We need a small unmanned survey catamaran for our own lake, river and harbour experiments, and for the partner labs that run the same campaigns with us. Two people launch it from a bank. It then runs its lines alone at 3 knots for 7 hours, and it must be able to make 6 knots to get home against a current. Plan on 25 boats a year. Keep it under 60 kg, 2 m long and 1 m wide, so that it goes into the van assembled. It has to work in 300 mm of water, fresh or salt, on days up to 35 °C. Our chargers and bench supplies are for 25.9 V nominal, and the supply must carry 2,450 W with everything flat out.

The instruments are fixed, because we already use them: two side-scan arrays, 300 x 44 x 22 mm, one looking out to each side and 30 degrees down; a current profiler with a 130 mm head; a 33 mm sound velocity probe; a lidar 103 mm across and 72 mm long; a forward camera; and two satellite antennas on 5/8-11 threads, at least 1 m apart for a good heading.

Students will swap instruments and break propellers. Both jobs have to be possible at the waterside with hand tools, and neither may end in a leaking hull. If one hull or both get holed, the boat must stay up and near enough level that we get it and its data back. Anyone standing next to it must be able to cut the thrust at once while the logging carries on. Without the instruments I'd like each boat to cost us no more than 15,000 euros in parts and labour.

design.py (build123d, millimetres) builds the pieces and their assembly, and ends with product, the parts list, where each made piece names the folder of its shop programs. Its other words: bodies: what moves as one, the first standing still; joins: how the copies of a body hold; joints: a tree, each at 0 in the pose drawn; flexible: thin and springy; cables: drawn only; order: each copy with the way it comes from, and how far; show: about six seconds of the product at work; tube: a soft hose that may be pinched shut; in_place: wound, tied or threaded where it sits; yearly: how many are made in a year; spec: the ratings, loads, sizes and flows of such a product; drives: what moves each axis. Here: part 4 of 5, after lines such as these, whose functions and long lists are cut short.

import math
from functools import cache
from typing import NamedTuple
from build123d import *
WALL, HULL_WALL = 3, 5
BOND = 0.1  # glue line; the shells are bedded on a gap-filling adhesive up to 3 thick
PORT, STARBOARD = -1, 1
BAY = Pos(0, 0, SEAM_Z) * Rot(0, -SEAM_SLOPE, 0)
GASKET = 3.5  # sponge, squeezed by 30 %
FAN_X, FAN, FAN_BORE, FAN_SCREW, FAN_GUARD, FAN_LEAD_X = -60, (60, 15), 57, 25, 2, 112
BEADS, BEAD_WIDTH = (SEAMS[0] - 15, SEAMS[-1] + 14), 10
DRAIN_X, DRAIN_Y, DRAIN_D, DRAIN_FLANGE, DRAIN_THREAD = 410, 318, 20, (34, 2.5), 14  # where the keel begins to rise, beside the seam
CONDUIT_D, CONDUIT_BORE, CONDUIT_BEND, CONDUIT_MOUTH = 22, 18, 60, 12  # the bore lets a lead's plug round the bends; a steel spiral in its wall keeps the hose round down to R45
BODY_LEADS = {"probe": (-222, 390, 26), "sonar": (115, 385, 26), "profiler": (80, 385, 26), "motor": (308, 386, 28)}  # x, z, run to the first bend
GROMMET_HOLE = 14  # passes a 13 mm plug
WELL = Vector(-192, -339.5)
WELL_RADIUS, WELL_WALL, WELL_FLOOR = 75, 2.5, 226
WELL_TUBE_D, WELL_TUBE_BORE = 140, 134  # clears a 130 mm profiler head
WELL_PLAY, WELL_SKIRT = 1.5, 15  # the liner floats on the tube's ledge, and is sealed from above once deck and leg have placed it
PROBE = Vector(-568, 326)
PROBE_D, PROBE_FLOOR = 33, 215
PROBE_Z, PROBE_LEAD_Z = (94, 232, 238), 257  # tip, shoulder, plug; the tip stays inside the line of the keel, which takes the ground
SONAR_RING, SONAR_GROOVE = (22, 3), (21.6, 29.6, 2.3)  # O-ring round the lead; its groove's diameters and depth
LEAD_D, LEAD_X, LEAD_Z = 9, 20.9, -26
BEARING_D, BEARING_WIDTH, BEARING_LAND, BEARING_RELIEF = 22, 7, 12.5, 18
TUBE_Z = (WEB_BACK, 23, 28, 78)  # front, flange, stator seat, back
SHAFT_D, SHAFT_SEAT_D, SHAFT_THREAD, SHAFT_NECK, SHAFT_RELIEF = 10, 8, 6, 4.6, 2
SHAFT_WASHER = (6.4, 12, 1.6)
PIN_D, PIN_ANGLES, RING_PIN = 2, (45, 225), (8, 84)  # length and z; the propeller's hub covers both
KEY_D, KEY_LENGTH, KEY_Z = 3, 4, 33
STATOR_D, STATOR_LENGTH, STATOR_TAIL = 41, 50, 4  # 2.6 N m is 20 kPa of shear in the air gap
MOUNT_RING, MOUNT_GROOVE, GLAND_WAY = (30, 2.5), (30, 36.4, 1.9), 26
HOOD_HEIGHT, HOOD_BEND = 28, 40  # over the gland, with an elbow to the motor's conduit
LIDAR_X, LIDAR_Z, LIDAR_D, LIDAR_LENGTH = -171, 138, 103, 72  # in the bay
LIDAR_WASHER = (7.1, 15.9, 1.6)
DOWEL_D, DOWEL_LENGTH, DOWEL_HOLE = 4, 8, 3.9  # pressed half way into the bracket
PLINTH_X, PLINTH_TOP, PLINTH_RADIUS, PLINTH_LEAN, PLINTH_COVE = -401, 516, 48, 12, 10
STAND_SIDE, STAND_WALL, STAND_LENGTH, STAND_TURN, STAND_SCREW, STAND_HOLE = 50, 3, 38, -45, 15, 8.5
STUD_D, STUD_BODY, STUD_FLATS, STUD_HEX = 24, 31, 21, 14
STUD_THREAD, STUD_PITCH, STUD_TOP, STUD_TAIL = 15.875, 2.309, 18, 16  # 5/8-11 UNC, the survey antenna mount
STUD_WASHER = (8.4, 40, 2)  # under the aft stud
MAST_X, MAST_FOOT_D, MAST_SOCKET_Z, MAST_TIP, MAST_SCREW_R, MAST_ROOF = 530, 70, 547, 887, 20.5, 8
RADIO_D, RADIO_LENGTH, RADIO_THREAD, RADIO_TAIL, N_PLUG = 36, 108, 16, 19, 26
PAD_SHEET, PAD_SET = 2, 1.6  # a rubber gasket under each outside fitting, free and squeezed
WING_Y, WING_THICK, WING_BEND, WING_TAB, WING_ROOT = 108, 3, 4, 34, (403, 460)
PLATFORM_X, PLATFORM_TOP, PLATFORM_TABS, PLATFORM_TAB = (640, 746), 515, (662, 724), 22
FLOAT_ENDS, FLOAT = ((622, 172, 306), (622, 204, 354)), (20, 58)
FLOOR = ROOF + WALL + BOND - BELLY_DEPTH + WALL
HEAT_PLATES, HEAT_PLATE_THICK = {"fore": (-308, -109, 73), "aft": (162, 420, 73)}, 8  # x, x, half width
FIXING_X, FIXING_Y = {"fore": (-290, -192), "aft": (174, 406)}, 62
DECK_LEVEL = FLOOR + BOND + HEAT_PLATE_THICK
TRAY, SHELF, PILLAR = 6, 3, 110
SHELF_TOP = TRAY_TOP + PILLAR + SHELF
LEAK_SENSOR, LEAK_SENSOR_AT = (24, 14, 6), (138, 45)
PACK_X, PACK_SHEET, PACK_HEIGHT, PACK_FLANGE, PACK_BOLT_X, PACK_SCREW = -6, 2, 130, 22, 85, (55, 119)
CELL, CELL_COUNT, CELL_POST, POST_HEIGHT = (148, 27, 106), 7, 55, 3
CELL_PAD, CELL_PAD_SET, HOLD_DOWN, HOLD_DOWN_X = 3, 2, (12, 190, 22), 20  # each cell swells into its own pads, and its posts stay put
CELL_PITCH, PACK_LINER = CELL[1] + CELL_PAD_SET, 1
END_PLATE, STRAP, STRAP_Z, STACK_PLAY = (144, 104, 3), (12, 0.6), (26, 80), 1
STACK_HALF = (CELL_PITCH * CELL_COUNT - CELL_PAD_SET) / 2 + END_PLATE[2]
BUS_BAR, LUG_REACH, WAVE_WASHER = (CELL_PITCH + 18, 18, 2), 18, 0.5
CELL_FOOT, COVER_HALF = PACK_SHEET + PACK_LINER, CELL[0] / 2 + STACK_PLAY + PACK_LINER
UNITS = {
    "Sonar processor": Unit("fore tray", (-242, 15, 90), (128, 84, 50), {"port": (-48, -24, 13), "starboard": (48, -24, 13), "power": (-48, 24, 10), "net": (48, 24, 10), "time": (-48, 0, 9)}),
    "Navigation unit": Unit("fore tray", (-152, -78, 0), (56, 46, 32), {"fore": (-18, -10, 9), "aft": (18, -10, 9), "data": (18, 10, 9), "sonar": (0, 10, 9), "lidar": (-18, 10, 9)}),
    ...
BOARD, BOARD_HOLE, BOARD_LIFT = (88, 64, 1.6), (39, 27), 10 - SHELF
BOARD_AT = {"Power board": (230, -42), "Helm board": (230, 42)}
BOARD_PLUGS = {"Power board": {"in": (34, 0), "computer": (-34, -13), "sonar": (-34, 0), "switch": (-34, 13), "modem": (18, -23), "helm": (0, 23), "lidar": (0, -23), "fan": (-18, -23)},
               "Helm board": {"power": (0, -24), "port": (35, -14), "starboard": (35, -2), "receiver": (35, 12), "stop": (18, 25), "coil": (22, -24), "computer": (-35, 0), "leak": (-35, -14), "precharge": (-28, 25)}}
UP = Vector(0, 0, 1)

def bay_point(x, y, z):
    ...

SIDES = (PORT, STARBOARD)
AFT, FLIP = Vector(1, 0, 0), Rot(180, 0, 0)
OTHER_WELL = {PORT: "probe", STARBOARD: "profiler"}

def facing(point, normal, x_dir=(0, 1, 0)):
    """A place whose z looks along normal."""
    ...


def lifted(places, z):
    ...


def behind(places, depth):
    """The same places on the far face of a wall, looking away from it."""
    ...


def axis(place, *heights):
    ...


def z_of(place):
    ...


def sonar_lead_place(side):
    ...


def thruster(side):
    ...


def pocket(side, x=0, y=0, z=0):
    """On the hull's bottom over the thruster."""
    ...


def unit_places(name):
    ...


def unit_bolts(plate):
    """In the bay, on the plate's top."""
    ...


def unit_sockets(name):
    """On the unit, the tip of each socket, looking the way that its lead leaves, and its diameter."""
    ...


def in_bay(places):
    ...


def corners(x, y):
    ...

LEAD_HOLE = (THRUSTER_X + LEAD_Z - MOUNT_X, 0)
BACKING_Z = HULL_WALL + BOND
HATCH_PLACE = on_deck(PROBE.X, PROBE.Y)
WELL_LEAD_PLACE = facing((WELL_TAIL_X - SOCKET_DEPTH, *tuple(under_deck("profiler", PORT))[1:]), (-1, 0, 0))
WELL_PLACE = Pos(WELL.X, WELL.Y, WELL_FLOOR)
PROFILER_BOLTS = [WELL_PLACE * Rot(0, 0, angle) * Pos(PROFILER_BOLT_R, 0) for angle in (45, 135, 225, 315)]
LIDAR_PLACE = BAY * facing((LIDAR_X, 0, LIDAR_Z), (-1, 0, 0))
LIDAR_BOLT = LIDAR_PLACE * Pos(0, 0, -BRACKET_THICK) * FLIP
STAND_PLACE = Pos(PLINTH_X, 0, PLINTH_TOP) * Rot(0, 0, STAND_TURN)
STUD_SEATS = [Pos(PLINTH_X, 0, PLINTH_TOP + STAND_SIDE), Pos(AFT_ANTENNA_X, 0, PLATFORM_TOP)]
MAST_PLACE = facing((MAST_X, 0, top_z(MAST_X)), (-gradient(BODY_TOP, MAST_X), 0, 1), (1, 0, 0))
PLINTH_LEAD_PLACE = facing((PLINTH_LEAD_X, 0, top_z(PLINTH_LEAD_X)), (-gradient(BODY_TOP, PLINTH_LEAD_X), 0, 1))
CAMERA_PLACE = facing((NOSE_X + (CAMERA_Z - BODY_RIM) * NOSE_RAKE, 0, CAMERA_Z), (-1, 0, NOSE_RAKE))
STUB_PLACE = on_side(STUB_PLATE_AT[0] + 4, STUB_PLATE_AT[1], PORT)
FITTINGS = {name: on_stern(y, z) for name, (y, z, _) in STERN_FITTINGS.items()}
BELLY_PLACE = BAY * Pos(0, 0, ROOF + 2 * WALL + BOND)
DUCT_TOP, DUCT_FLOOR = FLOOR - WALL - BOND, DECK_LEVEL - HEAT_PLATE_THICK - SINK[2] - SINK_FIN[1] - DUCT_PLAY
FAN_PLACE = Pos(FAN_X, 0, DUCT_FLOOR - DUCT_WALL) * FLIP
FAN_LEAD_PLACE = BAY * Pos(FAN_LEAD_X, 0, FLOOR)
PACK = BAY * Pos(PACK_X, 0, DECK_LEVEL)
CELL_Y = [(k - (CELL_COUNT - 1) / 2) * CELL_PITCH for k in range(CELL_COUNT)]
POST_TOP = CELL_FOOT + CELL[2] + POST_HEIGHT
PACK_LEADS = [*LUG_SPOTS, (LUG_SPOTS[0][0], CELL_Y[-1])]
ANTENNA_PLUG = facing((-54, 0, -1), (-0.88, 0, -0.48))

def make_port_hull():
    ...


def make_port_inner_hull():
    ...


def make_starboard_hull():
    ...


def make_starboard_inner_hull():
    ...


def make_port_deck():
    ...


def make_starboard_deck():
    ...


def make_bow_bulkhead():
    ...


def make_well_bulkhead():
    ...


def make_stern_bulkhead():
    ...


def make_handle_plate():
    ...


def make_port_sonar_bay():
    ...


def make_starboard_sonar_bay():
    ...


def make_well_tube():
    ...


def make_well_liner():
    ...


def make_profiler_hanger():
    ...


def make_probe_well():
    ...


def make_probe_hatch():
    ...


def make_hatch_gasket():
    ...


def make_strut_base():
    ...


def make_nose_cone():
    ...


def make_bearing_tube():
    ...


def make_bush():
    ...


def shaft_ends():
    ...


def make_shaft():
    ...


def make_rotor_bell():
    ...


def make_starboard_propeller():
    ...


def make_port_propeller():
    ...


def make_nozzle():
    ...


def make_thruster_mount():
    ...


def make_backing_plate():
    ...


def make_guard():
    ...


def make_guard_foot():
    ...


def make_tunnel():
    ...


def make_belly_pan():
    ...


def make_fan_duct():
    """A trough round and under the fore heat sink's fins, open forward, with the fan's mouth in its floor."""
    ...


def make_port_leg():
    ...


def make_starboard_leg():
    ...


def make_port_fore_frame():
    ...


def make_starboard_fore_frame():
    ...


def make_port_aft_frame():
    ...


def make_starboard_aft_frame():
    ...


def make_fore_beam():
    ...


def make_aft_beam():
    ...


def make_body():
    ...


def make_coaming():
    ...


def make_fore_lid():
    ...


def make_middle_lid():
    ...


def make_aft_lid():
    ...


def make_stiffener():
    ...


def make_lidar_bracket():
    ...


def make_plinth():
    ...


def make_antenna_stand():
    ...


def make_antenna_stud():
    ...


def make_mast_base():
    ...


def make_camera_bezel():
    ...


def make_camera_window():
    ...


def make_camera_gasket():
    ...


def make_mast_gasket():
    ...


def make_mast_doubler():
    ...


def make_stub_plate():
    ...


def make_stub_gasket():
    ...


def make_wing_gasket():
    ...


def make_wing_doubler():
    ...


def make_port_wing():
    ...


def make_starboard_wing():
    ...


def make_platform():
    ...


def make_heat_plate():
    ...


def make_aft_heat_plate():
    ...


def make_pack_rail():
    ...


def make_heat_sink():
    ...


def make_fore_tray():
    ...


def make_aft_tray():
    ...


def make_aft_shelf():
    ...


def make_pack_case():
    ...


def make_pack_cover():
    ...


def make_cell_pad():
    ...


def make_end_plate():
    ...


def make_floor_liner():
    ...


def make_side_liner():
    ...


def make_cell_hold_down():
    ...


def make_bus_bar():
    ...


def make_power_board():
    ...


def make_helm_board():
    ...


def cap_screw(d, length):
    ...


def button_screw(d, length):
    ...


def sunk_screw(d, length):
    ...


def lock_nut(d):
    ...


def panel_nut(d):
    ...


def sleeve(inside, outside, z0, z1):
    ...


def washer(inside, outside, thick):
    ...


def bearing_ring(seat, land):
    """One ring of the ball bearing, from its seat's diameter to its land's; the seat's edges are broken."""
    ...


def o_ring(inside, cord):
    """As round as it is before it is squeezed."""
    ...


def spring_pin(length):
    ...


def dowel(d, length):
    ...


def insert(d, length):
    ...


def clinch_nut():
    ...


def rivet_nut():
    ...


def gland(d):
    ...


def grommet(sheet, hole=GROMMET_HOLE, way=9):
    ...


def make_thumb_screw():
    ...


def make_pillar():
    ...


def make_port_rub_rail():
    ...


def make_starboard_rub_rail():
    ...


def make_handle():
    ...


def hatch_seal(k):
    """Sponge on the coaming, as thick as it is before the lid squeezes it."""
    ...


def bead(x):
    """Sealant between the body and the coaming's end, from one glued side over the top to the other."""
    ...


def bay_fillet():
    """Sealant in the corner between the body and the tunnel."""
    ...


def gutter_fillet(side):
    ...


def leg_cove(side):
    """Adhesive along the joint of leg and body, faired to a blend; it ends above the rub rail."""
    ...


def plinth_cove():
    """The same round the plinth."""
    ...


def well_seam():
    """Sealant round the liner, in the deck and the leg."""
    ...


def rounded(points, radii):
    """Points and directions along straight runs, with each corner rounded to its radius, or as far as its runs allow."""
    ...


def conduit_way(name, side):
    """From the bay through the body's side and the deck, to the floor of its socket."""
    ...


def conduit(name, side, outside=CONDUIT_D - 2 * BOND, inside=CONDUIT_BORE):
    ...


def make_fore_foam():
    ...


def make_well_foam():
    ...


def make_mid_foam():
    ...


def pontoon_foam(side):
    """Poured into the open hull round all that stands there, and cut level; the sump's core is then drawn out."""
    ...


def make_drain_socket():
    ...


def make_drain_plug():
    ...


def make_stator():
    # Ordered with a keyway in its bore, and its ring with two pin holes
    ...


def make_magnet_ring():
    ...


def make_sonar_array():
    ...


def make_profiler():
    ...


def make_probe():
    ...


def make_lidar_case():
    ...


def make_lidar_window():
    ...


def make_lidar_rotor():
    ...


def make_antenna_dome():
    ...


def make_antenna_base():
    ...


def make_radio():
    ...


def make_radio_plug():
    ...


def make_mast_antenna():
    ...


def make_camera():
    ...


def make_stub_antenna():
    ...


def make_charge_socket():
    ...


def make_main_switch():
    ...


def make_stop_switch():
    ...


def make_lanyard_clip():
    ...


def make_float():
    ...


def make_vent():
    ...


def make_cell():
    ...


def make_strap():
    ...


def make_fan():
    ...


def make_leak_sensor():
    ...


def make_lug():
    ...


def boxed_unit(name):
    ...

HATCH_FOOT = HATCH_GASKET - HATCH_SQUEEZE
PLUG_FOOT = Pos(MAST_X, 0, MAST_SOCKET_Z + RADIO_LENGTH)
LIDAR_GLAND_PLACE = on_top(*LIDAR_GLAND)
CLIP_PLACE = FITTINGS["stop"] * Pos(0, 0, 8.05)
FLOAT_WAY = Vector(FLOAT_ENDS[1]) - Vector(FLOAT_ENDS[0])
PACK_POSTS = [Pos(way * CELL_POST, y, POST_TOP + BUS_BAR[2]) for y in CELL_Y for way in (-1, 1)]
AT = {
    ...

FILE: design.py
    "Cell": [PACK * Pos(0, y, CELL_FOOT) * Rot(0, 0, 180 * (k % 2)) for k, y in enumerate(CELL_Y)],
    "Cell pad": [PACK * facing((0, y + (CELL_PITCH + CELL_PAD) / 2, CELL_FOOT + CELL[2] / 2), (0, -1, 0), (1, 0, 0)) for y in CELL_Y[:-1]],
    "End plate": [PACK * facing((0, way * STACK_HALF, CELL_FOOT + CELL[2] / 2), (0, -way, 0), (1, 0, 0)) for way in (-1, 1)],
    "Strap": [PACK * Pos(0, 0, CELL_FOOT + z) for z in STRAP_Z],
    "Side liner": [PACK * facing((way * COVER_HALF, 0, PACK_HEIGHT / 2), (-way, 0, 0)) for way in (-1, 1)],
    "Cell hold down": [PACK * Pos(way * HOLD_DOWN_X, 0, PACK_HEIGHT - HOLD_DOWN[2] / 2) for way in (-1, 1)],
    "Bus bar": [PACK * Pos((-1) ** k * CELL_POST, y + CELL_PITCH / 2, POST_TOP) * Rot(0, 0, 90) for k, y in enumerate(CELL_Y[:-1])],
    "Lug": [PACK * Rot(0, 0, angle) * Pos(-CELL_POST, CELL_Y[0], POST_TOP) for angle in (0, 180)],
    "Post washer": [PACK * place for place in PACK_POSTS],
    "Post screw": [PACK * place for place in lifted(PACK_POSTS, WAVE_WASHER)],
    "Pack clinch nut": behind([PACK * Pos(*spot, PACK_HEIGHT) for spot in corners(*PACK_SCREW)] + in_bay(unit_bolts("pack")), PACK_SHEET),
    "Pack grommet": [PACK * Pos(*spot, PACK_HEIGHT + PACK_SHEET) for spot in PACK_LEADS],
    "Cover screw": [PACK * Pos(*spot, PACK_HEIGHT + PACK_SHEET) for spot in corners(*PACK_SCREW)],
    "Pack screw": [PACK * Pos(*spot, PACK_SHEET) for spot in corners(PACK_BOLT_X, FIXING_Y)],
}


# ---------------------------------------------------------------- harness
CONDUITS = [(name, side) for side in SIDES for name in BODY_LEADS if name != OTHER_WELL[side]]


def cable(d, *points, finish="black rubber", through=None):
    """Its corners are rounded to four diameters; where it runs through a conduit."""
    points, inside = [Vector(point) for point in points], conduit_way(*through) if through else []
    stops = rounded(points, [CONDUIT_BEND if point in inside else 4 * d for point in points])
    return {"d": d, "finish": finish, "through": [["boat", [round(v, 2) for v in point], [round(v, 4) for v in way]] for point, way in stops]}


def bay(*points):
    return [bay_point(*point) for point in points]


def leaves(name, socket, level, copy=0):
    """From a socket in the bay straight up to a level, or from one on an end face straight along to that x."""
    if name in UNITS:
        foot = (unit_places(name)[copy] * unit_sockets(name)[socket][0]).position
    else:
        foot = Vector(*BOARD_AT[name], SHELF_TOP + BOARD_LIFT + BOARD[2]) + Vector(BOARD_PLUGS[name][socket])
    return bay(foot, (level, foot.Y, foot.Z) if name in UNITS and socket in UNITS[name].ends else (foot.X, foot.Y, level))


def enters(*words):
    return leaves(*words)[::-1]


def trunk(y, z):
    """Forward past the battery."""
    return bay((120, y, z), (-90, y, z))


def to_stern(name, x=0, y=0):
    """Straight into a terminal at the back of a stern fitting."""
    return axis(FITTINGS[name] * Pos(x, y), -76, -36)


def ducted(d, name, side, before, after):
    """A lead from the bay through its conduit."""
    way = conduit_way(name, side)
    return cable(d, *before, way[0] + (way[0] - way[1]).normalized() * 3 * d, *way[1:-1], *after, through=(name, side))


def motor_lead(side):
    """The stator's own lead, unbroken. Its contacts are clicked into their keyed housing once it has passed gland and conduit."""
    elbow = pocket(side, *LEAD_HOLE, BACKING_Z + HOOD_HEIGHT + HOOD_BEND).position
    return ducted(LEAD_D, "motor", side, [*leaves("Motor controller", "motor", -28, side > 0), *bay((320, side * 104, -28))],
                  [elbow, *axis(thruster(side) * Pos(LEAD_X, 0), LEAD_Z, TUBE_Z[2] - STATOR_TAIL)])


def sonar_lead(side, socket):
    return ducted(6, "sonar", side, [*leaves("Sonar processor", socket, 6), *bay((-170, side * 140, 6), (-90, side * 146, -56), (112, side * 140, -66))], axis(sonar_lead_place(side), -12))


def pack_lead(socket, k, d, z, finish):
    """One of the battery manager's own leads, which are soldered into it."""
    spot = Vector(PACK_X, 0) + Vector(PACK_LEADS[k])
    return cable(d, *leaves("Battery manager", socket, 57), *bay((spot.X, spot.Y, 57), (spot.X, spot.Y, DECK_LEVEL + z)), finish=finish)


def lidar_lead():
    """It lies in a loose turn under the fore lid, so that the lid is lifted and laid aside before the plug is pulled."""
    turn = bay((-215, -112, 22), (-182, -60, 22), (-186, 80, 22), (-286, 72, 24), (-286, -56, 28), (-222, -70, 32))
    return cable(5, *leaves("Lidar interface", "lidar", 22), *turn, *axis(LIDAR_GLAND_PLACE, -46, 42), (LIDAR_PLACE * Rot(0, 0, 28) * Pos(LIDAR_D / 2, 0, 10)).position)


def harness():
    """A lead runs straight for the length of its plug before it bends: 45 on the sonar's, the profiler's and the probe's,
    22 or more on lugs and network leads, and 12 to 20 on small plugs."""
    red, blue, grey = "red rubber", "blue rubber", "grey rubber"
    fore_antenna, aft_antenna = (place * ANTENNA_PLUG for place in AT["Antenna"])
    return [
        pack_lead("plus", 0, 8, POST_TOP + BUS_BAR[2], red),
        pack_lead("minus", 1, 8, POST_TOP + BUS_BAR[2], "black rubber"),
        pack_lead("balance", 2, 5, CELL_FOOT + CELL[2], grey),
        cable(8, *leaves("Battery manager", "out", 106), *bay((106, 0, -32)), *enters("Fuse block", "pack", -32), finish=red),
        cable(8, *leaves("Fuse block", "out", -19), *enters("Contactor", "in", -19), finish=red),
        cable(8, *leaves("Contactor", "out", -19), *enters("Fuse block", "in", -19), finish=red),
        cable(8, *leaves("Fuse block", "port", -31), *enters("Motor controller", "power", -31, 0), finish=red),
        cable(8, *leaves("Fuse block", "starboard", -31), *enters("Motor controller", "power", -31, 1), finish=red),
        *[motor_lead(side) for side in SIDES],
        cable(4, *leaves("Fuse block", "precharge", -50), *bay((150, -36, -50), (150, -30, 20), (166, 20, 38), (170, 67, 38)), *enters("Helm board", "precharge", 38), finish=red),
        cable(5, *leaves("Battery manager", "charge", 100), *bay((170, -116, -4), (400, -130, -12)), *to_stern("socket"), finish=red),
        cable(5, *leaves("Fuse block", "aux", -44), *bay((210, 100, -44), (420, 90, -42)), *to_stern("main", 5), finish=red),
        cable(5, *leaves("Converter", "in", -44), *bay((270, -106, -44), (420, -90, -42)), *to_stern("main", -5), finish=red),
        cable(5, *leaves("Converter", "out", 38), *enters("Power board", "in", 38), finish=red),
        cable(4, *leaves("Power board", "helm", 36), *enters("Helm board", "power", 36), finish=red),
        cable(4, *leaves("Power board", "modem", 35), *bay((280, -69, 35)), *enters("Modem", "power", 280), finish=red),
        cable(4, *leaves("Power board", "computer", 35), *bay((165, -100, 35)), *trunk(-134, -10), *enters("Computer", "power", -18), finish=red),
        cable(4, *leaves("Power board", "sonar", 41), *bay((160, -80, 41)), *trunk(-134, 14), *bay((-200, -20, -18)), *enters("Sonar processor", "power", -24), finish=red),
        cable(4, *leaves("Power board", "switch", 46), *bay((150, 70, 46)), *trunk(134, 14), *enters("Network switch", "power", -30), finish=red),
        cable(4, *leaves("Power board", "lidar", 36), *bay((210, -120, 36)), *trunk(-142, -20), *bay((-200, -112, -52)), *enters("Lidar interface", "power", -52), finish=red),
        cable(4, *leaves("Power board", "fan", 35), *bay((190, -106, 35), (176, -100, -40), (FAN_LEAD_X, -50, -90), (FAN_LEAD_X, 0, -90), (FAN_LEAD_X, 0, DUCT_FLOOR - 10), (FAN_X + FAN[0] / 2, 0, DUCT_FLOOR - 10)), finish=red),
        cable(4, *leaves("Battery manager", "switch", 56), *bay((60, -100, 56), (110, -156, 24), (420, -146, -36), (470, -40, -36)), *to_stern("main", 0, 5), finish=grey),
        cable(4, *leaves("Helm board", "stop", 32), *bay((270, 110, 32), (420, 138, -30)), *to_stern("stop"), finish=grey),
        cable(4, *leaves("Helm board", "coil", 32), *enters("Contactor", "coil", 32), finish=grey),
        cable(3, *leaves("Helm board", "port", 27), *bay((300, -8, 27), (300, -16, -64)), *enters("Motor controller", "signal", -64, 0), finish=grey),
        cable(3, *leaves("Helm board", "starboard", 27), *bay((300, 30, 27), (300, 16, -64)), *enters("Motor controller", "signal", -64, 1), finish=grey),
        cable(3, *leaves("Helm board", "receiver", 27), *bay((301, 51, 27)), *enters("Receiver", "out", 301), finish=grey),
        cable(3, *leaves("Helm board", "leak", 27), *bay((*LEAK_SENSOR_AT, 27), (*LEAK_SENSOR_AT, FLOOR + BOND + LEAK_SENSOR[2])), finish=grey),
        cable(4, *leaves("Helm board", "computer", 31), *bay((160, 100, 22)), *trunk(134, -10), *enters("Computer", "helm", -18), finish=grey),
        cable(4, *leaves("Computer", "navigation", -40), *enters("Navigation unit", "data", -40), finish=grey),
        cable(4, *leaves("Computer", "net", -36), *enters("Network switch", "computer", -36), finish=blue),
        cable(4, *leaves("Network switch", "sonar", -24), *enters("Sonar processor", "net", -24), finish=blue),
        cable(4, *leaves("Modem", "net", 280), *bay((280, 130, 2)), *trunk(142, -20), *enters("Network switch", "modem", -36), finish=blue),
        cable(4, (MAST_X, 0, MAST_SOCKET_Z - RADIO_TAIL), (MAST_X, 0, 512), *axis(MAST_PLACE, 12, -36), *bay((450, 124, -14), (320, 150, -14)), *trunk(150, -30), *enters("Network switch", "radio", -46), finish=blue),
        cable(4, *leaves("Network switch", "camera", -2), *bay((-290, 96, -2), (-345, 20, -12)), *axis(CAMERA_PLACE, -110, -52), finish=blue),
        cable(4, *leaves("Network switch", "lidar", -46), *bay((-172, -10, -46), (-200, -52, -46)), *enters("Lidar interface", "net", -46), finish=blue),
        cable(3, *leaves("Navigation unit", "lidar", -56), *enters("Lidar interface", "time", -56), finish=grey),
        cable(3, *leaves("Navigation unit", "sonar", -36), *bay((-226, -52, -36)), *enters("Sonar processor", "time", -36), finish=grey),
        cable(3, *leaves("Computer", "bus", 53), *enters("Battery manager", "bus in", 53), finish=grey),
        cable(3, *leaves("Battery manager", "bus out", 53), *bay((90, -66, 50), (90, -92, -64), (300, -92, -64)), *enters("Motor controller", "bus in", -64, 0), finish=grey),
        cable(3, *leaves("Motor controller", "bus out", -58, 0), *enters("Motor controller", "bus in", -58, 1), finish=grey),
        lidar_lead(),
        ducted(6, "profiler", PORT, [*leaves("Computer", "profiler", -8), *bay((-120, -140, -8), (-40, -164, -36), (50, -156, -56))],
               [*axis(WELL_LEAD_PLACE, 28), (-98, WELL.Y, 290), (WELL.X, WELL.Y, WELL_FLOOR + 40), (WELL.X, WELL.Y, WELL_FLOOR + 14)]),
        ducted(6, "probe", STARBOARD, [*leaves("Computer", "probe", -8), *bay((-200, 84, -8), (-210, 110, -60))], [(PROBE.X, PROBE.Y, PROBE_LEAD_Z), (PROBE.X, PROBE.Y, PROBE_Z[2])]),
        sonar_lead(PORT, "port"),
        sonar_lead(STARBOARD, "starboard"),
        cable(5, *leaves("Navigation unit", "fore", -40), *bay((-280, -104, -36), (-320, -60, -6)), *axis(PLINTH_LEAD_PLACE, -50), (PLINTH_X, 0, 506), (PLINTH_X, 0, 543), (PLINTH_X - 28, 26, 543), (-470, -10, 526),
              (-503, -14, 548), *axis(fore_antenna, 48, 0)),
        cable(5, *leaves("Navigation unit", "aft", -40), *trunk(-126, -40)[::-1], *bay((300, -122, -16), (440, -96, -20), (480, 30, -30)), *axis(FITTINGS["gland"], -70, 46), (618, 30, 480), *axis(aft_antenna, 40, 0)),
        cable(3, *leaves("Modem", "main", 424), *bay((460, -120, -12)), *axis(AT["Stub antenna"][0], -50, -24)),
        cable(3, *leaves("Modem", "diversity", 424), *bay((500, -96, -24)), *axis(AT["Stub antenna"][1], -50, -24)),
        cable(4, (CLIP_PLACE * Pos(0, -15, 1.5)).position, (CLIP_PLACE * Pos(0, -15, 18)).position, (620, 147, 370), (620, 144, 296), Vector(FLOAT_ENDS[0]) - FLOAT_WAY * 0.2,
              Vector(FLOAT_ENDS[1]) + FLOAT_WAY * 0.3, (626, 214, 392), (628, 180, 400), (630, 172, 362), (632, 204, 356), (634, 196, 396), (640, 150, 470), (650, WING_Y + 14, 475), (650, WING_Y - 4, 475), finish=red),
        cable(1.5, (FITTINGS["socket"] * Pos(5, 0, 36)).position, (632, -112, 424), (628, -92, 392), (606, -96, 386), (604, -122, 394), (FITTINGS["socket"] * Pos(4, -11.5, 8)).position),
    ]


if __name__ == "__main__":
    assembly = Compound(children=[
        Location() * make_port_hull(),  # Port hull-1
        Location() * make_starboard_hull(),  # Starboard hull-1
        Location() * make_port_inner_hull(),  # Port inner hull-1
        Location() * make_starboard_inner_hull(),  # Starboard inner hull-1
        Location() * make_port_deck(),  # Port deck-1
        Location() * make_starboard_deck(),  # Starboard deck-1
        Location() * make_port_rub_rail(),  # Port rub rail-1
        Location() * make_starboard_rub_rail(),  # Starboard rub rail-1
        *[place * make_bow_bulkhead() for place in AT["Bow bulkhead"]],  # Bow bulkhead
        *[place * make_well_bulkhead() for place in AT["Well bulkhead"]],  # Well bulkhead
        *[place * make_stern_bulkhead() for place in AT["Stern bulkhead"]],  # Stern bulkhead
        *[place * make_fore_foam() for place in AT["Fore foam"]],  # Fore foam
        *[place * make_well_foam() for place in AT["Well foam"]],  # Well foam
        *[place * make_mid_foam() for place in AT["Mid foam"]],  # Mid foam
        Location() * pontoon_foam(PORT),  # Port foam-1
        Location() * pontoon_foam(STARBOARD),  # Starboard foam-1
        *[place * make_drain_socket() for place in AT["Drain socket"]],  # Drain socket
        *[place * make_drain_plug() for place in AT["Drain plug"]],  # Drain plug
        *[place * make_handle() for place in AT["Handle"]],  # Handle
        *[place * make_handle_plate() for place in AT["Handle plate"]],  # Handle plate
        *[place * cap_screw(6, 20) for place in AT["Handle screw"]],  # Handle screw
        Location() * conduit("motor", PORT),  # Port motor conduit-1
        Location() * conduit("motor", STARBOARD),  # Starboard motor conduit-1
        Location() * conduit("sonar", PORT),  # Port sonar conduit-1
        Location() * conduit("sonar", STARBOARD),  # Starboard sonar conduit-1
        Location() * conduit("profiler", PORT),  # Profiler conduit-1
        Location() * conduit("probe", STARBOARD),  # Probe conduit-1
        Location() * make_port_sonar_bay(),  # Port sonar bay-1
        Location() * make_starboard_sonar_bay(),  # Starboard sonar bay-1
        *[place * make_sonar_array() for place in AT["Sonar array"]],  # Sonar array
        *[place * o_ring(*SONAR_RING) for place in AT["Sonar O-ring"]],  # Sonar O-ring
        *[place * insert(5, 9.5) for place in AT["Sonar insert"]],  # Sonar insert
        *[place * cap_screw(5, 20) for place in AT["Sonar screw"]],  # Sonar screw
        Location() * make_well_tube(),  # Well tube-1
        Location() * make_well_liner(),  # Well liner-1
        WELL_PLACE * sleeve(WELL_TUBE_D, WELL_TUBE_D + 2 * WELL_PLAY, -WELL_SKIRT - BOND, 0),  # Well seal-1
        Location() * well_seam(),  # Well seam-1
        *[place * grommet(WELL_WALL, GROMMET_HOLE, 6) for place in AT["Well grommet"]],  # Well grommet
        Pos(WELL) * make_profiler(),  # Profiler-1
        WELL_PLACE * make_profiler_hanger(),  # Profiler hanger-1
        *[place * cap_screw(6, 20) for place in AT["Profiler screw"]],  # Profiler screw
        *[place * insert(5, 9.5) for place in AT["Hanger insert"]],  # Hanger insert
        *[place * cap_screw(5, 16) for place in AT["Hanger bolt"]],  # Hanger bolt
        Location() * make_probe_well(),  # Probe well-1
        Pos(PROBE.X, PROBE.Y, PROBE_FLOOR) * make_probe(),  # Probe-1
        *[place * insert(4, 8) for place in AT["Probe insert"]],  # Probe insert
        *[place * cap_screw(4, 12) for place in AT["Probe screw"]],  # Probe screw
        HATCH_PLACE * make_hatch_gasket(),  # Hatch gasket-1
        HATCH_PLACE * Pos(0, 0, HATCH_FOOT) * make_probe_hatch(),  # Probe hatch-1
        *[place * sunk_screw(4, 16) for place in AT["Hatch screw"]],  # Hatch screw

        *[place * make_strut_base() for place in AT["Thruster"]],  # Strut base
        *[place * make_nose_cone() for place in AT["Thruster"]],  # Nose cone
        *[place * make_bearing_tube() for place in AT["Thruster"]],  # Bearing tube
        *[place * make_shaft() for place in AT["Thruster"]],  # Shaft
        *[place * make_rotor_bell() for place in AT["Thruster"]],  # Rotor bell
        *[place * make_nozzle() for place in AT["Thruster"]],  # Nozzle
        thruster(PORT) * make_port_propeller(),  # Port propeller-1
        thruster(STARBOARD) * make_starboard_propeller(),  # Starboard propeller-1
        *[place * make_bush() for place in AT["Bush"]],  # Bush
        *[place * bearing_ring(SHAFT_SEAT_D, BEARING_LAND) for place in AT["Bearing"]],  # Bearing inner ring
        *[place * bearing_ring(BEARING_D, BEARING_LAND + 0.2) for place in AT["Bearing"]],  # Bearing outer ring
        *[place * make_stator() for place in AT["Stator"]],  # Stator
        *[place * make_magnet_ring() for place in AT["Magnet ring"]],  # Magnet ring

        *[place * dowel(KEY_D, KEY_LENGTH) for place in AT["Stator key"]],  # Stator key
        *[place * spring_pin(RING_PIN[0]) for place in AT["Ring pin"]],  # Ring pin
        *[place * washer(*SHAFT_WASHER) for place in AT["Shaft washer"]],  # Shaft washer
        *[place * lock_nut(SHAFT_THREAD) for place in AT["Shaft nut"]],  # Shaft nut
        *[place * cap_screw(3, 10) for place in AT["Tube screw"]],  # Tube screw
        *[place * insert(3, 5.7) for place in AT["Base insert"]],  # Base insert
        *[place * cap_screw(3, 20) for place in AT["Nose screw"]],  # Nose screw
        *[place * button_screw(3, 8) for place in AT["Strut screw"]],  # Strut screw
        *[place * cap_screw(4, 12) for place in AT["Propeller screw"]],  # Propeller screw
        *[place * insert(5, 9.5) for place in AT["Pad insert"]],  # Pad insert
        *[place * sunk_screw(5, 16) for place in AT["Pad screw"]],  # Pad screw
        *[place * make_thruster_mount() for place in AT["Thruster mount"]],  # Thruster mount
        *[place * cap_screw(5, 20) for place in AT["Mount screw"]],  # Mount screw
        *[place * make_backing_plate() for place in AT["Backing plate"]],  # Backing plate
        *[place * insert(5, 9.5) for place in AT["Backing insert"]],  # Backing insert
        *[place * gland(16) for place in AT["Motor gland"]],  # Motor gland
        *[place * o_ring(*MOUNT_RING) for place in AT["Mount O-ring"]],  # Mount O-ring
        *[place * make_guard() for place in AT["Guard"]],  # Guard
        *[place * make_guard_foot() for place in AT["Guard foot"]],  # Guard foot
        *[place * button_screw(4, 8) for place in AT["Guard screw"]],  # Guard screw

        Location() * make_tunnel(),  # Tunnel-1
        BELLY_PLACE * make_belly_pan(),  # Belly pan-1
        Location() * make_port_leg(),  # Port leg-1
        Location() * make_starboard_leg(),  # Starboard leg-1
        Location() * make_port_fore_frame(),  # Port fore frame-1
        Location() * make_starboard_fore_frame(),  # Starboard fore frame-1
        Location() * make_port_aft_frame(),  # Port aft frame-1
        Location() * make_starboard_aft_frame(),  # Starboard aft frame-1
        Location() * make_fore_beam(),  # Fore beam-1
        Location() * make_aft_beam(),  # Aft beam-1
        *[place * button_screw(5, 20) for place in AT["Beam screw"]],  # Beam screw
        *[place * washer(5.3, 10, 1) for place in AT["Beam washer"]],  # Beam washer
        *[place * lock_nut(5) for place in AT["Beam nut"]],  # Beam nut
        Location() * gutter_fillet(PORT),  # Port gutter fillet-1
        Location() * gutter_fillet(STARBOARD),  # Starboard gutter fillet-1
        Location() * leg_cove(PORT),  # Port leg fillet-1
        Location() * leg_cove(STARBOARD),  # Starboard leg fillet-1
        Location() * bay_fillet(),  # Bay fillet-1
        Location() * make_body(),  # Body-1
        MAST_PLACE * grommet(WALL, GROMMET_HOLE, 4),  # Mast grommet-1
        PLINTH_LEAD_PLACE * grommet(WALL, GROMMET_HOLE, 5),  # Plinth grommet-1
        BAY * make_coaming(),  # Coaming-1
        *[place * rivet_nut() for place in AT["Rivet nut"]],  # Rivet nut
        BAY * hatch_seal(0),  # Fore hatch seal-1
        BAY * hatch_seal(1),  # Middle hatch seal-1
        BAY * hatch_seal(2),  # Aft hatch seal-1
        BAY * bead(BEADS[0]),  # Fore end seal-1
        BAY * bead(BEADS[1]),  # Aft end seal-1
        BAY * make_fore_lid(),  # Fore lid-1
        BAY * make_middle_lid(),  # Middle lid-1
        BAY * make_aft_lid(),  # Aft lid-1
        *[place * make_stiffener() for place in AT["Stiffener"]],  # Stiffener
        *[place * button_screw(4, 12) for place in AT["Lid screw"]],  # Lid screw
        *[place * make_thumb_screw() for place in AT["Thumb screw"]],  # Thumb screw
        BAY * make_lidar_bracket(),  # Lidar bracket-1
        *[place * dowel(DOWEL_D, DOWEL_LENGTH) for place in AT["Lidar dowel"]],  # Lidar dowel
        *[place * button_screw(4, 16) for place in AT["Foot screw"]],  # Foot screw
        LIDAR_PLACE * make_lidar_case(),  # Lidar case-1
        LIDAR_PLACE * make_lidar_window(),  # Lidar window-1
        LIDAR_PLACE * make_lidar_rotor(),  # Lidar rotor-1
        LIDAR_BOLT * washer(*LIDAR_WASHER),  # Lidar washer-1
        LIDAR_BOLT * Pos(0, 0, LIDAR_WASHER[2]) * cap_screw(6.35, 15.9),  # Lidar screw-1
        LIDAR_GLAND_PLACE * gland(16),  # Lidar gland-1
        Location() * make_plinth(),  # Plinth-1
        Location() * plinth_cove(),  # Plinth fillet-1
        STAND_PLACE * make_antenna_stand(),  # Antenna stand-1
        STAND_PLACE * Pos(0, 0, STAND_WALL) * grommet(STAND_WALL, STAND_HOLE, 5),  # Stand grommet-1
        *[place * insert(4, 8) for place in AT["Stand insert"]],  # Stand insert
        *[place * button_screw(4, 8) for place in AT["Stand screw"]],  # Stand screw
        STUD_SEATS[1] * washer(*STUD_WASHER),  # Stud washer-1
        *[place * make_antenna_stud() for place in AT["Antenna stud"]],  # Antenna stud
        *[place * lock_nut(8) for place in AT["Stud nut"]],  # Stud nut
        *[place * make_antenna_base() for place in AT["Antenna"]],  # Antenna base
        *[place * make_antenna_dome() for place in AT["Antenna"]],  # Antenna dome
        MAST_PLACE * make_mast_gasket(),  # Mast gasket-1
        Location() * make_mast_base(),  # Mast base-1
        *[place * insert(4, 8) for place in AT["Mast insert"]],  # Mast insert
        MAST_PLACE * Pos(0, 0, -WALL) * FLIP * make_mast_doubler(),  # Mast doubler-1
        *[place * cap_screw(4, 16) for place in AT["Mast screw"]],  # Mast screw
        Pos(MAST_X, 0, MAST_SOCKET_Z) * make_radio(),  # Radio-1
        PLUG_FOOT * make_radio_plug(),  # Radio plug-1
        PLUG_FOOT * Pos(0, 0, N_PLUG) * make_mast_antenna(),  # Mast antenna-1
        CAMERA_PLACE * make_camera(),  # Camera-1
        CAMERA_PLACE * make_camera_gasket(),  # Camera gasket-1
        CAMERA_PLACE * Pos(0, 0, PAD_SET) * make_camera_window(),  # Camera window-1
        CAMERA_PLACE * Pos(0, 0, PAD_SET) * make_camera_bezel(),  # Camera bezel-1
        *[place * button_screw(3, 12) for place in AT["Bezel screw"]],  # Bezel screw
        STUB_PLACE * make_stub_gasket(),  # Stub gasket-1
        STUB_PLACE * Pos(0, 0, PAD_SET) * make_stub_plate(),  # Stub plate-1
        *[place * make_stub_antenna() for place in AT["Stub antenna"]],  # Stub antenna
        *[place * panel_nut(16) for place in AT["Stub nut"]],  # Stub nut
        *[place * button_screw(3, 12) for place in AT["Stub plate screw"]],  # Stub plate screw
        *[place * lock_nut(3) for place in AT["Stub plate nut"]],  # Stub plate nut
        Location() * make_port_wing(),  # Port wing-1
        Location() * make_starboard_wing(),  # Starboard wing-1
        Pos(0, 0, PLATFORM_TOP - WING_THICK) * make_platform(),  # Platform-1
        *[place * make_wing_gasket() for place in AT["Wing gasket"]],  # Wing gasket
        *[place * make_wing_doubler() for place in AT["Wing doubler"]],  # Wing doubler
        *[place * button_screw(5, 20) for place in AT["Wing screw"]],  # Wing screw
        *[place * lock_nut(5) for place in AT["Wing lock nut"]],  # Wing lock nut
        FITTINGS["socket"] * make_charge_socket(),  # Charge socket-1
        FITTINGS["main"] * make_main_switch(),  # Main switch-1
        FITTINGS["gland"] * gland(12),  # Antenna gland-1
        FITTINGS["stop"] * make_stop_switch(),  # Stop switch-1
        CLIP_PLACE * make_lanyard_clip(),  # Lanyard clip-1
        facing(Vector(FLOAT_ENDS[0]) + FLOAT_WAY / 2, FLOAT_WAY) * make_float(),  # Float-1
        *[place * make_vent() for place in AT["Vent"]],  # Vent
        *[place * panel_nut(20) for place in AT["Socket nut"]],  # Socket nut
        *[place * panel_nut(16) for place in AT["Switch nut"]],  # Switch nut
        *[place * panel_nut(12) for place in AT["Gland nut"]],  # Gland nut

        BAY * Pos(0, 0, DECK_LEVEL - HEAT_PLATE_THICK) * make_heat_plate(),  # Heat plate-1
        BAY * Pos(0, 0, DECK_LEVEL - HEAT_PLATE_THICK) * make_aft_heat_plate(),  # Aft heat plate-1
        *[place * make_heat_sink() for place in AT["Heat sink"]],  # Heat sink
        BAY * make_fan_duct(),  # Fan duct-1
        *[place * insert(4, 8) for place in AT["Fan insert"]],  # Fan insert
        BAY * FAN_PLACE * make_fan(),  # Fan-1
        *[place * cap_screw(4, 25) for place in AT["Fan screw"]],  # Fan screw
        FAN_LEAD_PLACE * grommet(WALL, GROMMET_HOLE, 4),  # Fan grommet-1
        BAY * Pos(*LEAK_SENSOR_AT, FLOOR + BOND) * make_leak_sensor(),  # Leak sensor-1
        BAY * Pos(0, 0, DECK_LEVEL) * make_fore_tray(),  # Fore tray-1
        BAY * Pos(0, 0, DECK_LEVEL) * make_aft_tray(),  # Aft tray-1
        *[place * cap_screw(4, 12) for place in AT["Tray screw"]],  # Tray screw
        BAY * Pos(0, 0, SHELF_TOP - SHELF) * make_aft_shelf(),  # Aft shelf-1
        *[place * make_pillar() for place in AT["Pillar"]],  # Pillar
        *[place * cap_screw(4, 12) for place in AT["Shelf screw"]],  # Shelf screw
        *[place * cap_screw(4, 8) for place in AT["Unit screw"]],  # Unit screw
        *[place * clinch_nut() for place in AT["Shelf clinch nut"]],  # Shelf clinch nut
        *[place * sleeve(3, 4.2, 0, SHELF + BOARD_LIFT) for place in AT["Standoff"]],  # Standoff
        *[place * cap_screw(3, 6) for place in AT["Board screw"]],  # Board screw
        AT["Power board"][0] * make_power_board(),  # Power board-1
        AT["Helm board"][0] * make_helm_board(),  # Helm board-1
        AT["Sonar processor"][0] * boxed_unit("Sonar processor"),  # Sonar processor-1
        AT["Navigation unit"][0] * boxed_unit("Navigation unit"),  # Navigation unit-1
        AT["Lidar interface"][0] * boxed_unit("Lidar interface"),  # Lidar interface-1
        AT["Computer"][0] * boxed_unit("Computer"),  # Computer-1
        AT["Network switch"][0] * boxed_unit("Network switch"),  # Network switch-1
        AT["Fuse block"][0] * boxed_unit("Fuse block"),  # Fuse block-1
        AT["Contactor"][0] * boxed_unit("Contactor"),  # Contactor-1
        AT["Converter"][0] * boxed_unit("Converter"),  # Converter-1
        *[place * boxed_unit("Motor controller") for place in AT["Motor controller"]],  # Motor controller
        AT["Modem"][0] * boxed_unit("Modem"),  # Modem-1
        AT["Receiver"][0] * boxed_unit("Receiver"),  # Receiver-1
        AT["Battery manager"][0] * boxed_unit("Battery manager"),  # Battery manager-1
        *[place * make_pack_rail() for place in AT["Pack rail"]],  # Pack rail
        PACK * make_pack_case(),  # Pack case-1
        PACK * make_pack_cover(),  # Pack cover-1
        *[place * make_cell() for place in AT["Cell"]],  # Cell
        *[place * make_cell_pad() for place in AT["Cell pad"]],  # Cell pad
        *[place * make_end_plate() for place in AT["End plate"]],  # End plate
        *[place * make_strap() for place in AT["Strap"]],  # Strap
        PACK * Pos(0, 0, PACK_SHEET) * make_floor_liner(),  # Floor liner-1
        *[place * make_side_liner() for place in AT["Side liner"]],  # Side liner
        *[place * make_cell_hold_down() for place in AT["Cell hold down"]],  # Cell hold down
        *[place * make_bus_bar() for place in AT["Bus bar"]],  # Bus bar
        *[place * make_lug() for place in AT["Lug"]],  # Lug
        *[place * sleeve(5.3, 10, 0, WAVE_WASHER) for place in AT["Post washer"]],  # Post washer
        *[place * cap_screw(5, 8) for place in AT["Post screw"]],  # Post screw
        *[place * clinch_nut() for place in AT["Pack clinch nut"]],  # Pack clinch nut
        *[place * grommet(PACK_SHEET) for place in AT["Pack grommet"]],  # Pack grommet
        *[place * cap_screw(4, 8) for place in AT["Cover screw"]],  # Cover screw
        *[place * cap_screw(4, 8) for place in AT["Pack screw"]],  # Pack screw
    ])


# ---------------------------------------------------------------- words for the product's lists
def made(material, finish, names):
    return {name: {"folder": name.lower().replace(" ", "_"), "material": material, "finish": finish} for name in names.split(", ")}


def standard(size, names, finish="stainless steel"):
    return {name: {"bought": size, "finish": finish, **({"material": "stainless steel 316"} if finish == "stainless steel" else {})} for name in names.split(", ")}


def bought(what, finish, material, grams, *threads):
    return {"bought": what, "finish": finish, "material": material, "grams": grams, **({"threads": list(threads)} if threads else {})}


def thread(male, d, pitch, start, end, x=0, y=0):
    return {"male": male, "d": d, "pitch": pitch, "from": [x, y, start], "to": [x, y, end]}


def copies(name, *numbers):
    return [f"{name}-{k}" for k in numbers or range(1, len(AT[name]) + 1)]


def on(side, name):
    """The numbers of a piece's copies on one side."""
    count = len(AT[name]) // 2
    return range(1, count + 1) if side == PORT else range(count + 1, 2 * count + 1)


def put(what, way=UP, travel=400):
    return {"put": [what] if isinstance(what, str) else what, "from": [round(v, 4) for v in way], "travel": travel}


def fit(name, numbers=None, travel=40, way=1):
    """Steps that bring copies in along their own axes, those that share a direction together."""
    steps = {}
    for k in numbers or range(1, len(AT[name]) + 1):
        step = put([], z_of(AT[name][k - 1]) * way, travel)
        steps.setdefault(tuple(step["from"]), step)["put"].append(f"{name}-{k}")
    return list(steps.values())


def laid(*names):
    # Trim and sponge come off the roll, and are pressed on along their way, not wound round anything
    return [{"put": [name], "in_place": "wound"} for name in names]


def poured(*names):
    return [{"put": [f"{name}-1"], "in_place": "poured"} for name in names]


def conduit_copy(name, side):
    return f"{name.capitalize()} conduit-1" if name in OTHER_WELL.values() else f"{HAND[side]} {name} conduit-1"


def threaded(*conduits):
    # Each is bonded into its socket while the hull lies open; its free end is fed through deck and body as these go on, and bonded there before the leg covers it
    return [{"put": [conduit_copy(*which)], "in_place": "threaded"} for which in conduits]


def group(name, *steps):
    return {"group": name, "steps": list(steps)}


def moved(what, *moves):
    return {"put": [what], "path": [[round(v, 2) for v in move] for move in moves]}


HAND = {PORT: "Port", STARBOARD: "Starboard"}
NUMBER = {PORT: 1, STARBOARD: 2}
BAY_UP, BAY_AFT = z_of(BAY), BAY.x_axis.direction


def rotor(side):
    n = NUMBER[side]
    return [f"{HAND[side]} propeller-1", *(f"{name}-{n}" for name in ("Shaft", "Bearing inner ring", "Rotor bell", "Magnet ring")),
            *(copy for name in ("Propeller screw", "Ring pin", "Shaft washer", "Shaft nut") for copy in copies(name, *on(side, name)))]


def block_copies(side):
    """Each foam block on one side, and the bulkhead to which it is glued."""
    n = NUMBER[side]
    blocks = {f"Fore foam-{n}": f"Well bulkhead-{n}", f"Mid foam-{n}": f"Stern bulkhead-{n}"}
    return blocks if side == PORT else {**blocks, "Well foam-1": f"Well bulkhead-{n}"}


def pontoon_joins(side):
    n, hull_copy, deck_copy, leg_copy, bay_copy, gutter = NUMBER[side], *(f"{HAND[side]} {name}-1" for name in ("hull", "deck", "leg", "sonar bay", "gutter fillet"))
    sockets = {"motor": f"Backing plate-{n}", "sonar": bay_copy, "profiler": "Well liner-1", "probe": "Probe well-1"}
    halves = (hull_copy, f"{HAND[side]} inner hull-1")
    glued = [halves, (hull_copy, bay_copy), (halves[1], f"Drain socket-{n}")]
    glued += [(half, name) for half in halves for name in (deck_copy, f"{HAND[side]} rub rail-1", f"{HAND[side]} foam-1", f"Backing plate-{n}", "Well tube-1" if side == PORT else "Probe well-1")]
    glued += [(shell, f"{name} bulkhead-{n}") for name in ("Bow", "Well", "Stern") for shell in (*halves, deck_copy)]
    glued += [(block, name) for block, panel in block_copies(side).items() for name in (panel, f"{HAND[side]} foam-1")]
    glued += [(f"Stator-{n}", f"Bearing tube-{n}"), (f"Magnet ring-{n}", f"Rotor bell-{n}")]
    glued += [(deck_copy, name) for name in ("Tunnel-1", *copies("Handle plate", *on(side, "Handle plate")))]
    glued += [(leg_copy, name) for name in (deck_copy, "Body-1", "Tunnel-1")] + [(gutter, name) for name in (deck_copy, leg_copy, "Tunnel-1")]
    glued += [(f"{HAND[side]} leg fillet-1", name) for name in (leg_copy, "Body-1")]
    glued += [(f"{HAND[side]} {end} frame-1", name) for end in ("fore", "aft") for name in (deck_copy, leg_copy, "Body-1", "Tunnel-1")]
    glued += [(conduit_copy(name, side), wall) for name, own in CONDUITS if own == side for wall in ("Body-1", deck_copy, sockets[name])]
    pressed = [(f"Shaft-{n}", f"Rotor bell-{n}")]
    for name, host in (("Ring pin", f"Rotor bell-{n}"), ("Stator key", f"Bearing tube-{n}"), ("Bush", f"Bearing tube-{n}"), ("Base insert", f"Strut base-{n}"),
                       ("Pad insert", f"Nozzle-{n}"), ("Backing insert", f"Backing plate-{n}"), ("Sonar insert", bay_copy)):
        pressed += [(copy, host) for copy in copies(name, *on(side, name))]
    return [[*pair, "glue"] for pair in glued] + [[*pair, "press"] for pair in pressed] + all_to(f"Guard-{n}", "weld", copies("Guard foot", *on(side, "Guard foot")))


def all_to(host, how, names):
    return [[name, host, how] for name in names]


def thruster_steps(side):
    n, name = NUMBER[side], HAND[side].lower()
    fore, aft = on(side, "Shaft nut")
    return [
        group(f"{name} guard", put(f"Guard-{n}"), put(copies("Guard foot", *on(side, "Guard foot")), UP, 20)),
        group(f"{name} rotor", put(f"Rotor bell-{n}"), put(f"Shaft-{n}", -AFT, 90), *fit("Shaft washer", [aft]), *fit("Shaft nut", [aft]),
              put(f"Magnet ring-{n}", -AFT, 120), *fit("Ring pin", on(side, "Ring pin"))),
        group(f"{name} nozzle", put(f"Nozzle-{n}"), *fit("Pad insert", on(side, "Pad insert"))),
        group(f"{name} bearing", put(f"Bearing tube-{n}"), *fit("Stator key", [n]), *fit("Bush", [n], way=-1), put([f"Bearing {ring} ring-{n}" for ring in ("inner", "outer")], -AFT, 30)),
        group(f"{name} thruster", put(f"Strut base-{n}"), *fit("Base insert", on(side, "Base insert")), put(f"@{name} bearing", AFT, 60), *fit("Tube screw", on(side, "Tube screw")),
              put(f"Stator-{n}", AFT, 70), put(f"@{name} rotor", AFT, 110), *fit("Shaft washer", [fore]), *fit("Shaft nut", [fore]),
              put(f"Nose cone-{n}", -AFT, 40), *fit("Nose screw", on(side, "Nose screw"), 60), put(f"@{name} nozzle", AFT, 120),
              *fit("Strut screw", on(side, "Strut screw")), put(f"Thruster mount-{n}", UP, 30), *fit("Pad screw", on(side, "Pad screw")), *fit("Motor gland", [n]), *fit("Mount O-ring", [n], 60)),
    ]


def pontoon_steps(side):
    n, hand, name = NUMBER[side], HAND[side], HAND[side].lower()
    well = [put("Well tube-1"), put("@liner")] if side == PORT else [put("@probe well")]
    return [
        *thruster_steps(side),
        group(f"{name} sonar bay", put(f"{hand} sonar bay-1"), *fit("Sonar insert", on(side, "Sonar insert"), 60)),
        group(f"{name} backing", put(f"Backing plate-{n}"), *fit("Backing insert", on(side, "Backing insert"))),
        group(f"{name} deck", put(f"{hand} deck-1"), *fit("Vent", [3 + n]), *fit("Gland nut", [4 + n], 60), *fit("Handle plate", on(side, "Handle plate"), way=-1)),
        group(f"{name} pontoon", put(f"{hand} hull-1"), put(f"{hand} inner hull-1", (0, -side, 0), 40), moved(f"@{name} sonar bay", (0, -side * 30, 30), (0, 0, 300)), *well, *fit("Drain socket", [n]),
              put([f"{part} bulkhead-{n}" for part in ("Bow", "Well", "Stern")]), put(list(block_copies(side))), put(f"@{name} backing"),
              *threaded(*[which for which in CONDUITS if which[1] == side]), *poured(f"{hand} foam"), put(f"@{name} deck")),
    ]


def frame_steps(side):
    """The leg's two frames are bolted through the body to the beams while the body is still open below."""
    numbers = on(side, "Beam screw")
    return [put([f"{HAND[side]} {end} frame-1" for end in ("fore", "aft")], (0, side, 0), 60),
            *[moved(f"{name}-{k}", AT[name][k - 1].x_axis.direction * 40, (0, side * 150, 200)) for k in numbers for name in ("Beam washer", "Beam nut")], *fit("Beam screw", numbers)]


def fitting_out(side):
    """What is screwed to a closed pontoon, and comes off it again from outside, its lead with it."""
    n, name = NUMBER[side], HAND[side].lower()
    return [*fit("Drain plug", [n]), put(f"@{name} thruster", -UP, 200), *fit("Mount screw", on(side, "Mount screw"), 200),
            put(f"{HAND[side]} propeller-1", AFT, 200), *fit("Propeller screw", on(side, "Propeller screw"), 150), put(f"@{name} guard", -UP, 200), *fit("Guard screw", on(side, "Guard screw"), 200),
            *fit("Sonar O-ring", [n], 120), *fit("Sonar array", [n], 120), *fit("Sonar screw", on(side, "Sonar screw"), 120),
            *fit("Handle", on(side, "Handle"), 80), *fit("Handle screw", on(side, "Handle screw"), 80)]


def units_on(plate):
    """Sets the plate's units down and screws them on."""
    plates = ("fore tray", "aft tray", "aft shelf", "pack")
    first = 1 + sum(len(unit_bolts(name)) for name in plates[:plates.index(plate)])
    return [put([copy for name, unit in UNITS.items() if unit.plate == plate for copy in copies(name)], BAY_UP, 80), *fit("Unit screw", range(first, first + len(unit_bolts(plate))), 80)]


WHITE, BLACK, ANODISED = "white plastic", "black plastic", "aluminium"
MOTOR = "frameless brushless outrunner motor, potted, 53 x 58, 12 poles, 26 V 1 kW 46 A"
LIDAR = "16-beam lidar with its own brushless motor, 103 x 72, 12 V 8 W"
ANTENNA = "multi-band GNSS antenna, 5/8-11 mount, TNC, 5 V"
RADIO = "inline 2.4 GHz data radio with its panel seal, type N, 12 V 7 W over Ethernet"
STOP = "lanyard stop switch M16 with its panel seal, IP67, 12 V 5 A"
SPONGE = "self-adhesive soft EPDM sponge strip 5 x 5"
DRAIN = "bonded drain fitting with its sealing plug M14"

product = {
    "name": "Survey catamaran",
    "yearly": 25,
    "pieces": {
        **made("ASA", "#e4e6e6 plastic", "Port hull, Starboard hull, Port inner hull, Starboard inner hull"),
        **made("ASA", "#d42a1a plastic", "Port deck"),
        **made("ASA", "#12a06a plastic", "Starboard deck"),
        **made("ASA", WHITE, "Tunnel, Belly pan, Port leg, Starboard leg, Body, Fore lid, Middle lid, Aft lid"),
        **made("ASA", "dark grey plastic", "Coaming"),
        **made("ABS", WHITE, "Bow bulkhead, Well bulkhead, Stern bulkhead"),
        **made("ABS", BLACK, "Probe hatch"),
        **made("foam", "#9db7d5 plastic", "Fore foam, Well foam, Mid foam, Cell pad, Cell hold down"),
        **made("ABS V0", BLACK, "End plate"),
        **made("PC V0", BLACK, "Floor liner, Side liner"),
        **made("rubber EPDM", "black rubber", "Hatch gasket, Camera gasket, Stub gasket, Mast gasket, Wing gasket"),
        **made("acrylic", "clear", "Camera window"),
        **made("PA12", WHITE, "Port sonar bay, Starboard sonar bay, Well tube, Well liner, Probe well, Backing plate, Lidar bracket, Plinth"),
        **made("PA12", WHITE, "Port fore frame, Starboard fore frame, Port aft frame, Starboard aft frame"),
        **made("PA12", BLACK, "Strut base, Nose cone, Nozzle, Port propeller, Starboard propeller, Mast base, Fan duct"),
        **made("acetal (POM)", WHITE, "Bush"),
        **made("acetal (POM)", BLACK, "Profiler hanger"),
        **made("stainless steel 316", "stainless steel", "Thruster mount, Guard, Guard foot, Bearing tube, Rotor bell"),
        "Shaft": {"folder": "shaft", "material": "stainless steel 316", "finish": "stainless steel", "threads": [thread(True, SHAFT_THREAD, 1, end[0][1], end[2][1]) for end in shaft_ends()]},
        "Antenna stud": {"folder": "antenna_stud", "material": "stainless steel 316", "finish": "stainless steel",
                         "threads": [thread(True, 8, 1.25, -2.5, -STUD_TAIL), thread(True, STUD_THREAD, STUD_PITCH, STUD_BODY + 5, STUD_BODY + STUD_TOP)]},
        **made("aluminium 6061-T6", ANODISED, "Handle plate, Camera bezel, Heat plate, Aft heat plate, Pack rail, Fore tray, Aft tray"),
        **made("aluminium 6063-T6", ANODISED, "Antenna stand, Stiffener, Heat sink"),
        **made("aluminium 5052-H32", ANODISED, "Fore beam, Aft beam, Mast doubler, Wing doubler, Stub plate, Aft shelf, Pack case, Pack cover"),
        **made("aluminium 5052-H32", "white paint", "Port wing, Starboard wing, Platform"),
        **made("copper", "tin", "Bus bar"),
        **made("FR4", "green plastic", "Power board, Helm board"),

        **standard("ISO4762 M3x6", "Board screw"),
        **standard("ISO4762 M3x10", "Tube screw"),
        **standard("ISO4762 M3x20", "Nose screw"),
        **standard("ISO4762 M4x8", "Unit screw, Cover screw, Pack screw"),
        **standard("ISO4762 M4x12", "Probe screw, Tray screw, Propeller screw, Shelf screw"),
        **standard("ISO4762 M4x16", "Mast screw"),
        **standard("ISO4762 M4x25", "Fan screw"),
        **standard("ISO4762 M5x8", "Post screw"),
        **standard("ISO4762 M5x16", "Hanger bolt"),
        **standard("ISO4762 M5x20", "Sonar screw, Mount screw"),
        **standard("ISO4762 M6x20", "Handle screw, Profiler screw"),
        **standard("ISO7380 M3x8", "Strut screw"),
        **standard("ISO7380 M3x12", "Bezel screw, Stub plate screw"),
        **standard("ISO7380 M4x8", "Guard screw, Stand screw"),
        **standard("ISO7380 M4x12", "Lid screw"),
        **standard("ISO7380 M4x16", "Foot screw"),
        **standard("ISO7380 M5x20", "Wing screw, Beam screw"),
        **standard("ISO10642 M4x16", "Hatch screw"),
        **standard("ISO10642 M5x16", "Pad screw"),
        **standard("ISO10511 M3", "Stub plate nut"),
        **standard("ISO7040 M5", "Wing lock nut, Beam nut"),
        **standard("ISO7040 M6", "Shaft nut"),
        **standard("ISO7040 M8", "Stud nut"),
        **standard("ISO4035 M12x1.5", "Gland nut"),
        **standard("ISO4035 M16x1.5", "Stub nut, Switch nut"),
        **standard("ISO4035 M20x1.5", "Socket nut"),
        **standard("ISO7089 M5", "Beam washer"),
        **standard("ISO7089 M6", "Shaft washer"),
        **standard("DIN137 M5", "Post washer"),
        **standard("ISO2338 3x4", "Stator key"),
        **standard("ISO2338 4x8", "Lidar dowel"),
        **{f"Bearing {ring} ring": {"bought": "BEARING 608", "finish": WHITE, "material": "ceramic"} for ring in ("inner", "outer")},
        "Sonar O-ring": {"bought": "ORING 22x3", "finish": "black rubber", "material": "rubber EPDM"},
        "Mount O-ring": {"bought": "ORING 30x2.5", "finish": "black rubber", "material": "rubber EPDM"},
        **standard("INSERT M3x5.7", "Base insert"),
        **standard("INSERT M4x8", "Probe insert, Stand insert, Mast insert, Fan insert"),
        **standard("INSERT M5x9.5", "Sonar insert, Hanger insert, Pad insert, Backing insert"),
        **standard("CLINCH M4", "Shelf clinch nut, Pack clinch nut", "zinc steel"),
        **standard("STANDOFF M3x10", "Standoff", "zinc steel"),
        **standard("GLAND M12", "Antenna gland", BLACK),
        **standard("GLAND M16", "Lidar gland, Motor gland", BLACK),

        "Lidar screw": bought("socket cap screw 1/4-20 x 5/8", "stainless steel", "stainless steel 316", 7, thread(True, 6.35, 1.27, 0, -15.9)),
        "Lidar washer": bought("flat washer 1/4 SAE", "stainless steel", "stainless steel 316", 2),
        "Stud washer": bought("penny washer 8.4 x 40 x 2", "stainless steel", "stainless steel 316", 19),
        "Ring pin": bought("spring pin 2 x 8, ISO 8752", "stainless steel", "stainless spring steel 301", 0.1),
        "Drain socket": bought(DRAIN, BLACK, "ABS", 3, thread(False, DRAIN_THREAD, 1.5, DRAIN_FLANGE[1], -HULL_WALL)),
        "Drain plug": bought(DRAIN, BLACK, "PA6", 3, thread(True, DRAIN_THREAD, 1.5, 0, -9)),
        "Thumb screw": bought("knurled thumb screw M4 x 12", "dark grey paint", "stainless steel 316", 9, thread(True, 4, 0.7, 0, -12)),
        "Pillar": bought("hexagon spacer M4 x 110, male and female", ANODISED, "aluminium 6061-T6", 16, thread(True, 4, 0.7, 0, -12), thread(False, 4, 0.7, PILLAR, PILLAR - 12)),
        "Rivet nut": bought("closed-end rivet nut M4 with a 3 mm spacer head", "stainless steel", "stainless steel 316", 2.5, thread(False, 4, 0.7, GASKET, -10)),
        **{conduit_copy(name, side)[:-2]: {**bought("smooth-bore polyurethane hose 22 x 18 with a steel spiral in its wall, bends to R45, by the metre", "grey rubber", "TPU", grams), "tube": CONDUIT_D}
           for name, side in CONDUITS for grams in [{"motor": 110, "sonar": 90, "profiler": 53, "probe": 100}[name]]},
        **{f"{name} grommet": bought("split sealing grommet 4 x 14 for 3 mm sheet, IP67", "black rubber", "rubber EPDM", 1.5) for name in ("Mast", "Fan")},
        "Well grommet": bought("split sealing grommet 6 x 14 for 2.5 mm sheet, IP67", "black rubber", "rubber EPDM", 1.3),
        "Plinth grommet": bought("sealing grommet 5 x 14 for 3 mm sheet, IP67", "black rubber", "rubber EPDM", 1.5),
        "Stand grommet": bought("grommet 5 x 8.5 for 3 mm sheet", "black rubber", "rubber EPDM", 0.4),
        "Pack grommet": bought("grommet 9 x 14 for 2 mm sheet", "black rubber", "rubber EPDM", 1.1),
        **{f"{hand} rub rail": bought("U edge trim 14 x 9, by the metre", "black rubber", "rubber EPDM", 330) for hand in HAND.values()},
        **{f"{name} seal": bought(SPONGE, "black rubber", "foam", grams) for name, grams in (("Fore hatch", 3), ("Middle hatch", 4), ("Aft hatch", 4))},
        **{name: bought("bead of polyurethane sealant", "grey rubber", "TPU", grams) for name, grams in (("Fore end seal", 10), ("Aft end seal", 16), ("Bay fillet", 170), ("Well seal", 12))},
        **{name: bought("fillet of two-part polyurethane adhesive", WHITE, "TPU", grams)
           for name, grams in (("Port gutter fillet", 260), ("Starboard gutter fillet", 260), ("Port leg fillet", 16), ("Starboard leg fillet", 16), ("Plinth fillet", 4), ("Well seam", 8))},
        **{f"{hand} foam": bought("two-part rigid closed-cell polyurethane buoyancy foam, 32 kg/m3", "#e3d6a4 plastic", "foam", grams) for hand, grams in (("Port", 770), ("Starboard", 650))},
        "Strap": {**bought("PET strapping 12 x 0.6, its ends welded", "#2f7d4a plastic", "PET", 7), "flexible": True},
        "Handle": bought("bridge handle, counterbored for M6 at 100", BLACK, "PA6-GF30", 60),
        "Stator": bought(MOTOR, "copper", "electrical steel M270-35A", 390),
        "Magnet ring": bought(MOTOR, "blackened steel", "stainless steel 430", 315),
        "Sonar array": bought("interferometric side-scan array 300 x 44, 540 kHz", BLACK, "TPU", 900),
        "Profiler": bought("acoustic Doppler current profiler, 130 mm head, 12 V 3 W", "#c9c4b4 plastic", "acetal (POM)", 2300,
                           *[thread(False, 6, 1, WELL_FLOOR, WELL_FLOOR - 14, *tuple(place.position - WELL)[:2]) for place in PROFILER_BOLTS]),
